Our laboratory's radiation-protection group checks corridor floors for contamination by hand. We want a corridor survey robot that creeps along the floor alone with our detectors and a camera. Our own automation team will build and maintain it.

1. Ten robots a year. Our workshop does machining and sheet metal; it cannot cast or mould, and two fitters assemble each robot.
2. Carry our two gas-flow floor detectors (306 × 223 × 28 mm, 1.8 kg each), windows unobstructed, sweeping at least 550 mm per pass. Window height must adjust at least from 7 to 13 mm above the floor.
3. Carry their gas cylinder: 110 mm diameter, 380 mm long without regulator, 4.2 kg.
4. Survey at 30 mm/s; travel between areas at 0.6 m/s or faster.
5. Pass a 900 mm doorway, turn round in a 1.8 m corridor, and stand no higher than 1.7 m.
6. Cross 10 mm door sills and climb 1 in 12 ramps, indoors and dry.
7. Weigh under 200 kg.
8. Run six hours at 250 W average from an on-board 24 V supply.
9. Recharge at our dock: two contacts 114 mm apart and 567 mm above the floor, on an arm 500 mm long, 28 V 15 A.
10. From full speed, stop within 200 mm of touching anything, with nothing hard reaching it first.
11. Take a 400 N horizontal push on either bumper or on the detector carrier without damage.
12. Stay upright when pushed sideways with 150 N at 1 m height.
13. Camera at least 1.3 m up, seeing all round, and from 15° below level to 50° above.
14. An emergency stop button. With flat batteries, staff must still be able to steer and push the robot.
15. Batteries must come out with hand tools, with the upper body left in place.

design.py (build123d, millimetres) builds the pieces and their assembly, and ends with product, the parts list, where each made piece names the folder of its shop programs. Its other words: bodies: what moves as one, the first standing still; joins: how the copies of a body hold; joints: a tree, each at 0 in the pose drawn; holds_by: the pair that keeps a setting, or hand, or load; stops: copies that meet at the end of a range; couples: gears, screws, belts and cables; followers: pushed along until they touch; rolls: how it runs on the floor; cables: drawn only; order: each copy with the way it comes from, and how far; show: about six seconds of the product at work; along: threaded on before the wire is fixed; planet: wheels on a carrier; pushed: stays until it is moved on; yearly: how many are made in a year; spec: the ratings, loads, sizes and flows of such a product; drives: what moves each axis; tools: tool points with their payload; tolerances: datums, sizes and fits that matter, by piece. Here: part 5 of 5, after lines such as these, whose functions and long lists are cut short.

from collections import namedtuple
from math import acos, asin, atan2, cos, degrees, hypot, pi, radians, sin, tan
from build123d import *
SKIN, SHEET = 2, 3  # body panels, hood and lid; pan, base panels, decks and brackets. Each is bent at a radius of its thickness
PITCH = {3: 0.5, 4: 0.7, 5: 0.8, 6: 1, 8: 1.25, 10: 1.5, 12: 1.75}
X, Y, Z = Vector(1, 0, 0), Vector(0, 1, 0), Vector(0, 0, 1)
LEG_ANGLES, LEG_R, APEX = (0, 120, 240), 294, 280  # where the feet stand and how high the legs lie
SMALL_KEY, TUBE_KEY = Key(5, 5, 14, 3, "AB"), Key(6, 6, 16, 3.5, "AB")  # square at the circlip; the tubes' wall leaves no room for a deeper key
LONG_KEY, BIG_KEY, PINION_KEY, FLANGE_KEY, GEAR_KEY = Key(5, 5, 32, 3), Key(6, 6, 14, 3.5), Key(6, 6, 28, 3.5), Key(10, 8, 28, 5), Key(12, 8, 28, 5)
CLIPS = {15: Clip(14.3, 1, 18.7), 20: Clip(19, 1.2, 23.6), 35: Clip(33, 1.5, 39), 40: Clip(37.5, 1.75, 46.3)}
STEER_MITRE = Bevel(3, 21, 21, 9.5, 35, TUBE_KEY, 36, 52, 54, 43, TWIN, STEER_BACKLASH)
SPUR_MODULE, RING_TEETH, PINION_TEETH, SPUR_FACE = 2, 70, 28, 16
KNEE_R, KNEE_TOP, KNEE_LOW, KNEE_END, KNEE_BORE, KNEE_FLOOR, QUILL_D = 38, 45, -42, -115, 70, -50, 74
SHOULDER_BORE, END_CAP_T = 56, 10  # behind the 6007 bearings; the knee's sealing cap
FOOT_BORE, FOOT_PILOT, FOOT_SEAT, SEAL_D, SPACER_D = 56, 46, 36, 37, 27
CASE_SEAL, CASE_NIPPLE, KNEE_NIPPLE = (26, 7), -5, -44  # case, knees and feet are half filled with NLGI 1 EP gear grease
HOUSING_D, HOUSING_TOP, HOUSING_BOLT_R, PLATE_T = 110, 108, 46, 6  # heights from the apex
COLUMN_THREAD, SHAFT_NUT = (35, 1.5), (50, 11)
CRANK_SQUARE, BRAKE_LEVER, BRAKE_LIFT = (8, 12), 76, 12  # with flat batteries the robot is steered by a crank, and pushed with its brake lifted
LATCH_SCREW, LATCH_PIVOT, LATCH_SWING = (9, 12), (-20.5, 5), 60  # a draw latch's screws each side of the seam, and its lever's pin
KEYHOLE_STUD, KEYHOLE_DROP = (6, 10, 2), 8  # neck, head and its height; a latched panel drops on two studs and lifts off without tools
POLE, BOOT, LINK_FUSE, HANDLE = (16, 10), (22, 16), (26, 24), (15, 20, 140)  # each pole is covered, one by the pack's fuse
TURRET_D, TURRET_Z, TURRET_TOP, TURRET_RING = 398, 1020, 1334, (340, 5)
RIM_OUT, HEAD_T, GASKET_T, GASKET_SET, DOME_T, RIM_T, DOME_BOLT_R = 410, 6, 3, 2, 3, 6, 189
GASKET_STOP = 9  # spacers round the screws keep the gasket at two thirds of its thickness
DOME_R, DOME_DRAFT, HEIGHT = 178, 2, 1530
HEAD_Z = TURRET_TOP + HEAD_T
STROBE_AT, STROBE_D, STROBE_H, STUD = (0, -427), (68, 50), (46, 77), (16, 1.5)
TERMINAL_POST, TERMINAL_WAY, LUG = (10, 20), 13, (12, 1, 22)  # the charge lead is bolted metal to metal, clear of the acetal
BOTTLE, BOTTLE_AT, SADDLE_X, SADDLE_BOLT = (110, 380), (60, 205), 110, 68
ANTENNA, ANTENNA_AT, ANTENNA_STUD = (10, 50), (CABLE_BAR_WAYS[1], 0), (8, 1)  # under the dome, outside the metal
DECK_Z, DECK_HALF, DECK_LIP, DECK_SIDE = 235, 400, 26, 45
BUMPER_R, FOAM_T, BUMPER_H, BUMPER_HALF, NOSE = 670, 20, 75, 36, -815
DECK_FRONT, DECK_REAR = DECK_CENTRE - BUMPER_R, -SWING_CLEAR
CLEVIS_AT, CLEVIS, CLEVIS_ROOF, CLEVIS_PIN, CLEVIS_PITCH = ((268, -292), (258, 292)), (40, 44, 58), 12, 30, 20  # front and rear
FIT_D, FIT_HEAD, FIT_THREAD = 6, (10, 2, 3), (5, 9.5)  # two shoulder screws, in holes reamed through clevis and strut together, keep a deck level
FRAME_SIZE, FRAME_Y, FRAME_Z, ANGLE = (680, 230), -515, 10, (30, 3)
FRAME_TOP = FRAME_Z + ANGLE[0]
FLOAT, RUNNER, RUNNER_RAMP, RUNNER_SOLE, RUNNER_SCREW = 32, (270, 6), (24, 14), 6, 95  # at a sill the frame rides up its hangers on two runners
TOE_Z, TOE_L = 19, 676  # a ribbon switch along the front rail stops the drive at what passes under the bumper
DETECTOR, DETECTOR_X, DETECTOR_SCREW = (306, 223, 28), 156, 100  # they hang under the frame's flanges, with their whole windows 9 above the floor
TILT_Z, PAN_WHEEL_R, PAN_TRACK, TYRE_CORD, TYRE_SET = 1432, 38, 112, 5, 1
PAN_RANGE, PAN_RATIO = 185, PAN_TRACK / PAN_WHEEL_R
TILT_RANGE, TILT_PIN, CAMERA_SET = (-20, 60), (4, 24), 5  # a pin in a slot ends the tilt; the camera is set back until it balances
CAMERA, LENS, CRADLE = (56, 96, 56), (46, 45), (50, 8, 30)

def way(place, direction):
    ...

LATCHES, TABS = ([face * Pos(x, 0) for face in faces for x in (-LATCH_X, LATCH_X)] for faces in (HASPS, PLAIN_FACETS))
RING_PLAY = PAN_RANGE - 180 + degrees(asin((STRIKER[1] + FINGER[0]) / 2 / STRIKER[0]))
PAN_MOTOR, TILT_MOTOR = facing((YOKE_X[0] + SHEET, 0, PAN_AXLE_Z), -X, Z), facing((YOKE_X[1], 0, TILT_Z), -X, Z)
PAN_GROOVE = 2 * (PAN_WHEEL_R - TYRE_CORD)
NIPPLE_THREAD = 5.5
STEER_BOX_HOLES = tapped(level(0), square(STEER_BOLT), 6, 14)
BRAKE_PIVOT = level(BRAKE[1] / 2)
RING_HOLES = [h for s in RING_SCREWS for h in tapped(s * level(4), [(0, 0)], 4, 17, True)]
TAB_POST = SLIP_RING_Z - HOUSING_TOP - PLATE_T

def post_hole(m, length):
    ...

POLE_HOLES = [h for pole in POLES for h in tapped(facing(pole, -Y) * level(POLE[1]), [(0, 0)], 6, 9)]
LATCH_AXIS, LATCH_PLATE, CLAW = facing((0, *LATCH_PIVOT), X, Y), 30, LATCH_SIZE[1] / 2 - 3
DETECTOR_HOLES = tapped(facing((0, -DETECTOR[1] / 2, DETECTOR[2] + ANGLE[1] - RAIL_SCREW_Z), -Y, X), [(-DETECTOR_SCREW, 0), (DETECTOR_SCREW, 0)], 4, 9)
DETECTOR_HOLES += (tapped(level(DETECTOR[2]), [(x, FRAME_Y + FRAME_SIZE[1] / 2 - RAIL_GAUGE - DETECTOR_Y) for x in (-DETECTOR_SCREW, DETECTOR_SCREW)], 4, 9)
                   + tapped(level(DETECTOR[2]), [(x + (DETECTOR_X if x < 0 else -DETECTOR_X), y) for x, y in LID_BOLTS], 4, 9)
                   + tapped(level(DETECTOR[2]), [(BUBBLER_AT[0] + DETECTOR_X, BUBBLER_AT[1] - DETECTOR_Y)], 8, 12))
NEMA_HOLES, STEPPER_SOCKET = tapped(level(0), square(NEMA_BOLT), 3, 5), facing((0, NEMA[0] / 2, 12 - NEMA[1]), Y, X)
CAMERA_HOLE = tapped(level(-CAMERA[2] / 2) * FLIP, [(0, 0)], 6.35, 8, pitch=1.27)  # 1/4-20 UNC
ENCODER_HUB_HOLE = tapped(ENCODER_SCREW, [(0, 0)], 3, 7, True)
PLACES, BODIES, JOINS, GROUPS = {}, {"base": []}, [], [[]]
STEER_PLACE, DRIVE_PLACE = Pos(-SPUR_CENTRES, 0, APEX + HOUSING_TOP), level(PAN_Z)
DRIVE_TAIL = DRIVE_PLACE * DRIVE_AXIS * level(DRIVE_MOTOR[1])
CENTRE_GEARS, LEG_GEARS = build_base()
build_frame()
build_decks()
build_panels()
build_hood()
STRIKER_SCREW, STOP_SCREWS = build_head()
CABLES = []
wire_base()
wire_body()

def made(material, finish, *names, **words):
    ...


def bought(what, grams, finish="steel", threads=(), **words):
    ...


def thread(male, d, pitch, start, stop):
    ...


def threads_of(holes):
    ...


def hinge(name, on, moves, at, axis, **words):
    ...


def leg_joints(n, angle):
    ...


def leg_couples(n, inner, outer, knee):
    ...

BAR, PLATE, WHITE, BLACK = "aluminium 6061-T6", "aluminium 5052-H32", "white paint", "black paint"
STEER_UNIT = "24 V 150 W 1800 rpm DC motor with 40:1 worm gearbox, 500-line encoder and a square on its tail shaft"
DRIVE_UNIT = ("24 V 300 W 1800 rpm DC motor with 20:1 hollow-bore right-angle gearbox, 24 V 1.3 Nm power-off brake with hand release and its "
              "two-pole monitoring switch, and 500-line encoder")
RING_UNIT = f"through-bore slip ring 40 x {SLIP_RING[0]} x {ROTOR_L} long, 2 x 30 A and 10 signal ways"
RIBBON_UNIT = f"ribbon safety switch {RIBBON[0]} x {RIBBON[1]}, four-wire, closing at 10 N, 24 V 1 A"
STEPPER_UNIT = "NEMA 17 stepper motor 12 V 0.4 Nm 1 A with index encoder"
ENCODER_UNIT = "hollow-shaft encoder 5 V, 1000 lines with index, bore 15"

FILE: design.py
LATCH_UNIT, SADDLE_UNIT = "over-centre draw latch 38 x 50", f"rubber-lined two-hole saddle clip {BOTTLE[0]}"
BEACON_UNIT, STROBE_UNIT = "yellow strobe beacon 12 V 4 W", "red alarm strobe 12 V 3 W"

product = {
    "name": "Corridor survey robot on a synchronous-drive base",
    "yearly": 10,
    "pieces": {
        **made("case-hardening steel 16MnCr5", "steel", "Steering mitre", "Drive mitre", "Foot pinion", "Axle gear", "Steering gear", "Steering pinion"),
        **made("steel C45", "blackened steel", "Column", "Leg tube", "Foot tube", "Drive shaft", "Leg shaft", "Foot shaft", "Axle",
               "Hanger", "Nose hanger", "Hanger sleeve"),
        **made("structural steel S355", WHITE, "Stalk", "Stalk plate"),
        **made("stainless steel 303", "stainless steel", "Wheel spacer", "Pan spindle"),
        **made(BAR, "aluminium", "Gear case", "Leg", "Column housing", "Body flange", "Steering plate", "Wheel hub", "Post", "Hood block", "Stalk block",
               "Cover tab", "Bottle stop", "Pan housing", "Pan wheel", "Deck rib", "Ribbon carrier"),
        **made(BAR, WHITE, "Knee", "Foot", "Foot cap", "Strut", "Shoe", "Pedestal"),
        **made(BAR, "#6b6266 paint", "Front rail", "Rear rail", "End rail"),
        **made(BAR, "#8a8488 paint", "Sonar head"),
        **made(BAR, "#b08d4a aluminium", "Clevis"),
        **made(BAR, BLACK, "Floor", "Shelf", "Sonar plate", "Head plate", "Dome rim", "Cradle"),
        **made(PLATE, WHITE, "Pan", "Battery tray", "Battery gate", "Latch panel", "Cover panel", "Cover lid", "Front panel", "Rear panel", "Left panel",
               "Right panel", "Hood wall", "Hood back", "Hood door", "Shoulder", "Turret", "Turret ring", "Cable bar", "Pedestal cap", "Deck"),
        **made(PLATE, BLACK, "Rear deck", "Bumper rim", "Nose bracket", "Yoke"),
        **made(PLATE, WHITE, "Deck rim", folder="bumper_rim"),
        **made(PLATE, "#8a8488 paint", "Hasp"),
        **made(PLATE, "aluminium", "Battery strap"),
        **made("rubber NBR", "#55525a rubber", "Tyre"),
        **made("foam", "black foam", "Bumper foam", "Battery pad", "Battery buffer", "Dome gasket"),  # closed-cell sponge, 25 kPa at 25%
        **made("foam", "black foam", "Bumper cushion", "Bumper core", "Bumper pad"),  # open-cell polyurethane, 3 kPa at 5% and 4 at 40%; it packs at 80%
        **made("rubber EPDM", "#f0f0ec rubber", "Deck skin"),
        **made("acrylic", "#141014 plastic", "Dome"),
        **made("acetal (POM)", "black plastic", "Dock block", "Runner", "Stop ring"),
        **made("copper", "copper", "Charging bar"),
        **made("FR4", "green plastic", "Amplifier", "Drive computer", "Head board"),
        **{name: {"bought": f"{standard} {name.split()[-1]}"} for name in PLACES for kind, standard in
           (("Screw", "ISO4762"), ("Bolt", "ISO4017"), ("Button screw", "ISO7380"), ("Set screw", "ISO4026"), ("Lock nut", "ISO7040"),
            ("Washer", "ISO7089"), ("Clinch nut", "CLINCH"), ("Standoff", "STANDOFF")) if name.startswith(kind + " M")},
        "Hub washer": bought("hardened thick washer DIN 6340 13x35x5", 32, "blackened steel"),
        "Shaft nut": bought("self-locking shaft nut GUK M35x1.5", 70, "zinc steel", [thread(False, *COLUMN_THREAD, 0, SHAFT_NUT[1])]),
        "Shoulder screw": bought(f"low-head shoulder screw {FIT_D} f9 x {CLEVIS[0]}, thread M{FIT_THREAD[0]}, alloy steel", 11, "zinc steel",
                                 [thread(True, FIT_THREAD[0], PITCH[FIT_THREAD[0]], -CLEVIS[0], -CLEVIS[0] - FIT_THREAD[1])]),
        "Thin nut M8": {"bought": "ISO4035 M8x1"},
        "Thin nut M12": {"bought": "ISO4035 M12"},
        "Thin nut M16": {"bought": "ISO4035 M16x1.5"},
        "Dowel": {"bought": "ISO2338 6x16"},
        "Tilt pin": {"bought": "ISO2338 4x24"},
        "Spring washer": bought("spring lock washer DIN 127 M6", 1, "zinc steel"),
        "Grease nipple": bought("grease nipple DIN 71412 A M6", 3, "zinc steel", [thread(True, 6, 1, 0, -NIPPLE_THREAD)]),
        "Pan tyre": bought(f"O-ring {PAN_GROOVE - 4}x{TYRE_CORD}, NBR 70", 5, "black rubber", material="rubber NBR"),
        "Gasket stop": bought(f"nylon spacer 4.3x{GASKET_STOP}x{GASKET_SET}", 0.1, "white plastic", material="PA6"),
        **{f"Bearing {size} {name}": {"bought": f"BEARING {size}"} for size in (6802, 6004) for name in ("inner", "outer")},
        **{f"Bearing {size} {name}": bought(f"sealed ball bearing {size}-2RS", grams * part) for size, grams in ((6007, 155), (6008, 190))
           for name, part in (("inner", 0.4), ("outer", 0.6))},
        **{f"Key {k.w}x{k.length}": bought(f"parallel key DIN 6885 {k.form} {k.w}x{k.h}x{k.length}", round(k.w * k.h * k.length / 135, 1))
           for k in (SMALL_KEY, TUBE_KEY, LONG_KEY, BIG_KEY, PINION_KEY, FLANGE_KEY, GEAR_KEY)},
        **{f"Circlip {d}": bought(f"{'lugless spiral retaining ring' if d == STEER_MITRE.bore else 'circlip DIN 471'} {d}x{c.t}", round(d * d / 300, 1),
                                  "blackened steel", flexible=True, material="spring steel") for d, c in CLIPS.items()},
        "Shaft seal": bought(f"radial shaft seal 15x{CASE_SEAL[0]}x{CASE_SEAL[1]}", 5, "black rubber", material="rubber NBR"),
        "Lip seal": bought(f"radial shaft seal {SPACER_D}x{SEAL_D}x7", 7, "black rubber", material="rubber NBR"),
        "End cap": bought(f"gearbox sealing cap {KNEE_BORE}x{END_CAP_T}", 35, "black rubber"),
        "Steering motor": bought(STEER_UNIT, 4400, "dark grey paint", threads_of(STEER_BOX_HOLES)),
        "Steering output": bought(STEER_UNIT, 150),
        "Steering encoder": bought(STEER_UNIT, 120, "black plastic"),
        "Drive motor": bought(DRIVE_UNIT, 6500, "dark grey paint"),
        "Drive output": bought(DRIVE_UNIT, 700),
        "Drive brake": bought(DRIVE_UNIT, 900, "blackened steel"),
        "Brake lever": bought(DRIVE_UNIT, 60, "zinc steel"),
        "Release switch": bought(DRIVE_UNIT, 40, "black plastic"),
        "Drive encoder": bought(DRIVE_UNIT, 120, "black plastic"),
        "Slip ring stator": bought(RING_UNIT, 800, BLACK),
        "Slip ring rotor": bought(RING_UNIT, 550, "aluminium", threads_of(RING_HOLES)),
        "Tab post": bought(f"hexagon spacer M4x{TAB_POST}, male and female", 9, "brass", [thread(True, 4, 0.7, 0, -PLATE_T), *threads_of(post_hole(4, TAB_POST))]),
        "Terminal post": bought(f"brass hexagon spacer M6x{TERMINAL_POST[1]}, male and female", 13, "brass",
                                [thread(True, 6, 1, 0, -PLATE_T), *threads_of(post_hole(6, TERMINAL_POST[1]))]),
        "Cable lug": bought("tinned copper ring lug M6, 4 mm2", 3, "tin"),
        "Index sensor": bought("inductive proximity sensor M8x1, 24 V, NPN open collector, 2 mm range", 15, "brass", [thread(True, 8, 1, 0, -36)]),
        "Battery": bought("sealed lead-acid AGM battery 12 V 80 Ah, group 24, with handle", 24000, "#3a3d40 plastic", threads_of(POLE_HOLES)),
        "Pole boot": bought("insulating battery terminal boot", 5, "black rubber", material="rubber EPDM"),
        "Link fuse": bought("covered battery terminal fuse 58 V 60 A, M6", 45, "black plastic", [thread(True, 6, 1, POLE[1], POLE[1] - 8)]),
        "Breaker": bought("two-pole DC circuit breaker and isolator 24 V 30 A", 120, "black plastic"),
        "Fuse holder": bought("blade fuse holder with 5 A fuse and a terminal for the return", 25, "black plastic"),
        "Contactor": bought("two-pole DC contactor 24 V 80 A with mirror contact, coil 24 V 6 W", 320, "black plastic"),
        "Latch": bought(LATCH_UNIT, 12, "#8a8488 paint"),
        "Latch lever": bought(LATCH_UNIT, 25, "#8a8488 paint"),
        "Latch keeper": bought("keeper for a draw latch, 30 wide", 10, "#8a8488 paint"),
        **{f"Keyhole stud {t}": bought(f"self-clinching keyhole stud {KEYHOLE_STUD[0]}, for {t} mm sheet", 2, "stainless steel") for t in (SKIN, SHEET)},
        "Card cage": bought("card cage with navigation computer, sonar and video cards, 12 V 35 W", 5500, "aluminium"),
        "Converter": bought("DC-DC converter 24 V to 12 V 150 W, fused, with a diode for the charge input", 900, "aluminium"),
        "Radio": bought("radio modem and video transmitter 12 V 8 W", 700, "dark grey paint"),
        "Antenna": bought("stub antenna 2.4 GHz with M8x1 bulkhead socket", 20, "black plastic", [thread(True, *ANTENNA_STUD, 0, -12)]),
        "Counter": bought("two-channel scaler and detector supply 12 V 5 W", 2500, "#c8c0a8 paint"),
        "Gas bottle": bought("P-10 counting gas cylinder 2.7 l with regulator", 4200, "#b03a2e paint"),
        "Saddle clamp": bought(SADDLE_UNIT, 90, "zinc steel"),
        "Saddle liner": bought(SADDLE_UNIT, 15, "black rubber", material="rubber EPDM"),
        "Detector": bought(f"gas-flow proportional floor detector {DETECTOR[0]} x {DETECTOR[1]}", 1800, "#77707a paint", threads_of(DETECTOR_HOLES)),
        "Preamplifier": bought("two-channel detector preamplifier 12 V 1 W", 450, BLACK),
        "Bubbler": bought("gas flow indicator, M8 stud", 110, "#3a2c2c plastic", [thread(True, 8, 1.25, 0, -9)]),
        "Ribbon switch": bought(f"{RIBBON_UNIT}, {radians(2 * BUMPER_HALF) * BUMPER_R:.0f} long", 75, "black rubber"),
        "Toe switch": bought(f"{RIBBON_UNIT}, {TOE_L} long", 60, "black rubber"),
        "Beacon base": bought(BEACON_UNIT, 160, "black plastic", [thread(True, *STUD, 0, -14)]),
        "Beacon lens": bought(BEACON_UNIT, 60, "#c9b61e plastic"),
        "Strobe base": bought(STROBE_UNIT, 120, "black plastic", [thread(True, *STUD, 0, -14)]),
        "Strobe lens": bought(STROBE_UNIT, 35, "#c8321e plastic"),
        "Stop button": bought("mushroom emergency stop button 22 mm, two normally closed contacts, 24 V 3 A", 60, "#c0281e plastic", [thread(True, 22, 1, 0, -14)]),
        "Key switch": bought("key switch 22 mm: off, run, and spring-return back-off, 24 V 10 A", 60, "chrome", [thread(True, 22, 1, 0, -14)]),
        "Service socket": bought("pendant socket 22 mm, 8 ways, with cap", 40, "black plastic", [thread(True, 22, 1, 0, -14)]),
        "Panel nut": bought("panel nut M22x1", 6, "black plastic", [thread(False, 22, 1, 0, 5)]),
        "Sonar transducer": bought("electrostatic sonar transducer 50 kHz, 43 mm", 9, BLACK),
        "Wall sonar": bought("panel-mount sonar transducer 40 kHz, 22 mm", 30, "#55525a plastic", [thread(True, 22, 1, 0, -14)]),
        "Corner transducer": bought("piezo sonar transducer 40 kHz, 25 mm", 10, "#8a8488 paint"),
        **{name: {"bought": f"nylon snap-in grommet {name.split()[-1]}", "finish": "black plastic", "material": "PA6"} for name in PLACES if name.startswith("Grommet")},
        "Lead bush": {"bought": "nylon flanged bush 8x12x3", "finish": "black plastic", "material": "PA6"},
        "Carrier bush": {"bought": "nylon flanged bush 4x6x10", "finish": "black plastic", "material": "PA6"},
        "Cable hook": bought("self-adhesive nylon cable hook", 2, "white plastic", material="PA6"),
        "Cable gland": bought("split cable gland M16x1.5 for three 3 mm cables", 8, "black plastic", [thread(True, *STUD, 0, -12)], material="PA6"),
        "Cable tie": bought("nylon cable tie 5 x 150", 1, "black plastic", material="PA6", flexible=True),
        "Pilot lamp": {"bought": "LED 5"},
        "Stepper": bought(STEPPER_UNIT, 290, BLACK, threads_of(NEMA_HOLES)),
        "Stepper rotor": bought(STEPPER_UNIT, 70),
        "Pan encoder": bought(ENCODER_UNIT, 50, "black plastic"),
        "Encoder hub": bought(ENCODER_UNIT, 25, "aluminium", threads_of(ENCODER_HUB_HOLE)),
        "Camera": bought("CCD video camera with zoom lens, 12 V 4 W", 600, "dark grey paint", threads_of(CAMERA_HOLE)),
        "Camera screw": bought("socket cap screw 1/4-20 UNC x 9/16", 6, threads=[thread(True, 6.35, 1.27, 0, -14)]),
    },
    "bodies": BODIES,
    "joins": JOINS,  # screws that go into metal are set with medium threadlocker, but for those of the covers
    "tolerances": {"together": [["Clevis", "Strut"]]},
    "joints": [
        hinge("steer", "base", "body", Z * (APEX + HOUSING_TOP), Z),
        hinge("pinion", "base", "pinion", STEER_PLACE.position, Z),
        hinge("drive", "body", "drive shaft", Z * (APEX + HOUSING_TOP), Z),  # counted from the column that it runs in; its motor stands on the base
        *[joint for n, angle in enumerate(LEG_ANGLES, 1) for joint in leg_joints(n, angle)],
        hinge("pan", "body", "pan", Z * TURRET_TOP, Z, range=[-PAN_RANGE, PAN_RANGE]),
        hinge("pan wheel", "pan", "pan wheel", PAN_MOTOR.position, X, range=[-PAN_RANGE * PAN_RATIO, PAN_RANGE * PAN_RATIO]),
        hinge("tilt", "pan", "tilt", TILT_MOTOR.position, -X, range=list(TILT_RANGE)),
        hinge("stop ring", "body", "stop ring", Z * HEAD_Z, Z, range=[-RING_PLAY, RING_PLAY]),
        hinge("brake lever", "base", "brake lever", (DRIVE_TAIL * BRAKE_PIVOT).position, way(DRIVE_TAIL, Y), range=[0, BRAKE_LIFT],
              holds_by=["Drive brake-1", "Brake lever-1"]),
        *[hinge(f"latch {n}", "base", f"latch {n}", (face * LATCH_AXIS).position, way(face, X), range=[0, LATCH_SWING], holds_by=[f"Latch-{n}", f"Latch lever-{n}"])
          for n, face in enumerate(LATCHES, 1)],
        {"name": "float", "type": "slide", "on": "body", "moves": "low frame", "at": [0, FRAME_Y, FRAME_TOP], "axis": [0, 0, 1], "range": [0, FLOAT], "holds_by": "load"},
    ],
    "stops": [
        *[{"joint": "stop ring", "at": side * RING_PLAY, "between": ["Stop ring-1", screw]} for side, screw in zip((-1, 1), STOP_SCREWS)],
        *[{"joint": "tilt", "at": at, "between": ["Tilt pin-1", "Yoke-1"]} for at in TILT_RANGE],
        {"joint": "float", "at": 0, "between": ["End rail-2", "Hanger sleeve-1"]},
        {"joint": "float", "at": FLOAT, "between": ["End rail-2", "Washer M12-1"]},
    ],
    "followers": [{"joint": "stop ring", "between": ["Stop ring-1", STRIKER_SCREW], "pushed": True}],
    "couples": [
        {"follows": "pinion", "drive": "steer", "ratio": -RING_TEETH / PINION_TEETH, "between": ["Steering pinion-1", "Steering gear-1"]},
        *[couple for n, gears in enumerate(LEG_GEARS, 1) for couple in leg_couples(n, *gears)],
        {"follows": "pan", "drive": "pan wheel", "ratio": 1 / PAN_RATIO, "between": ["Head plate-1", "Pan tyre-1"], "friction": True, "planet": True},
    ],
    "drives": [
        {"joint": "steer", "by": ["Steering motor-1", "Steering output-1"], "rated": 50, "peak": 100, "speed": 60},
        {"joint": "drive", "by": ["Drive motor-1", "Drive output-1"], "rated": 25, "peak": 32, "speed": 540, "brake": True, "with": "steer"},
        {"joint": "pan wheel", "by": ["Stepper-1", "Stepper rotor-1"], "rated": 0.3, "peak": 0.4, "speed": 45 * PAN_RATIO},  # 1 Nm and 45 deg/s at the pan axis
        {"joint": "tilt", "by": ["Stepper-2", "Stepper rotor-2"], "rated": 0.3, "peak": 0.4, "speed": 30},
    ],
    "tools": [{"on": "Camera-1", "at": [0, CAMERA_SET + 8 - CAMERA[1] / 2 - LENS[1], TILT_Z], "payload_kg": 0}],
    "rolls": {"along": [0, -1, 0], "wheels": [[f"wheel {n}", f"Tyre-{n}"] for n in (1, 2, 3)], "driven_by": "wheel 1"},
    # Rails. 24 V 30 A: two batteries in series by a link with a 60 A fuse, through the breaker; from there through the contactor to the
    # amplifiers, and through the slip ring to the converter and back from the charging bars (28 V 15 A). 24 V 5 A: through the fuse holder
    # to the drive computer, which makes 5 V 1 A for itself and the encoders. 12 V 12 A: the converter, which the key switch starts.
    # Drive motor: Amplifier-1, 20 A, 2 x 2.5 mm2. Steering motor: Amplifier-2, 15 A, 2 x 2.5 mm2. Both amplifiers work in four quadrants.
    # The contactor's two poles lie in series in the plus. The amplifiers' returns go straight to the breaker, so they never lose the computer's ground.
    # Brake (0.5 A), contactor coil (0.25 A) and mirror contact: the drive computer's "coils" plug. Both motors' encoders and the index sensor:
    # its "drive", "steer" and "index" plugs. Pan and tilt steppers (1 A, with their index pairs): the head board's two drivers.
    # Pan encoder: its "bearing" plug. Beacon and strobe: its "strobes" plug. Camera, seven sonars, pilot lamp, service socket, radio,
    # counter: the card cage. Antenna: the radio's coaxial lead. Detectors: preamplifier (12 V), then counter.
    # Stop loop, normally closed, in two channels: in each, a contact of the stop button and a relay of each ribbon switch (front, toe and rear)
    # lie in series in the card cage. Through the slip ring, the "ring" plug and a pole of the brake's release switch (the "release" plug) they
    # hold the drive computer's two stop relays, which feed the contactor's coil and the brake, and stay out after a stop. The key switch's third
    # position pulls them in again; while it is held, it bridges the ribbons (not the stop button or the release switch), and the robot creeps
    # away from what it touched. With the brake lifted by hand it can't be armed. No fan. As on battery trucks, neither pole is tied to the frame.
    # Both channels and the reset are fed with 24 V 0.2 A from pin 9 of the "ring" plug, over the slip ring's ninth signal way.
    "cables": CABLES,
    "order": GROUPS[0],
    "show": [
        {"move": {"drive": 500, "pan wheel": 60 * PAN_RATIO, "tilt": 20}, "seconds": 2},
        {"light": True, "seconds": 0.5},
        {"move": {"steer": 90, "pan wheel": -130 * PAN_RATIO, "tilt": 55}, "seconds": 2},
        {"move": {"steer": 0, "pan wheel": 0, "tilt": -15}, "seconds": 2},
        {"move": {"drive": 0, "tilt": 0}, "seconds": 1.5},
    ],
    "spec": {"grams": 170000, "size": [None, None, HEIGHT], "volts": 24, "watts": 250, "run_hours": 6,
             "loads": [{"joint": "steer", "newton_metres": 50}, {"joint": "drive", "newton_metres": 25},
                       {"on": "Deck-1", "newtons": 400, "way": [0, 1, 0], "at": [0, DECK_FRONT, DECK_Z - SHEET]},  # the drive's whole push
                       {"on": "Front rail-1", "newtons": 400, "way": [0, 1, 0], "at": [0, FRAME_Y - FRAME_SIZE[1] / 2, TOE_Z]},
                       {"on": "Bumper rim-1", "newtons": 400, "way": [0, -1, 0]}]},
}
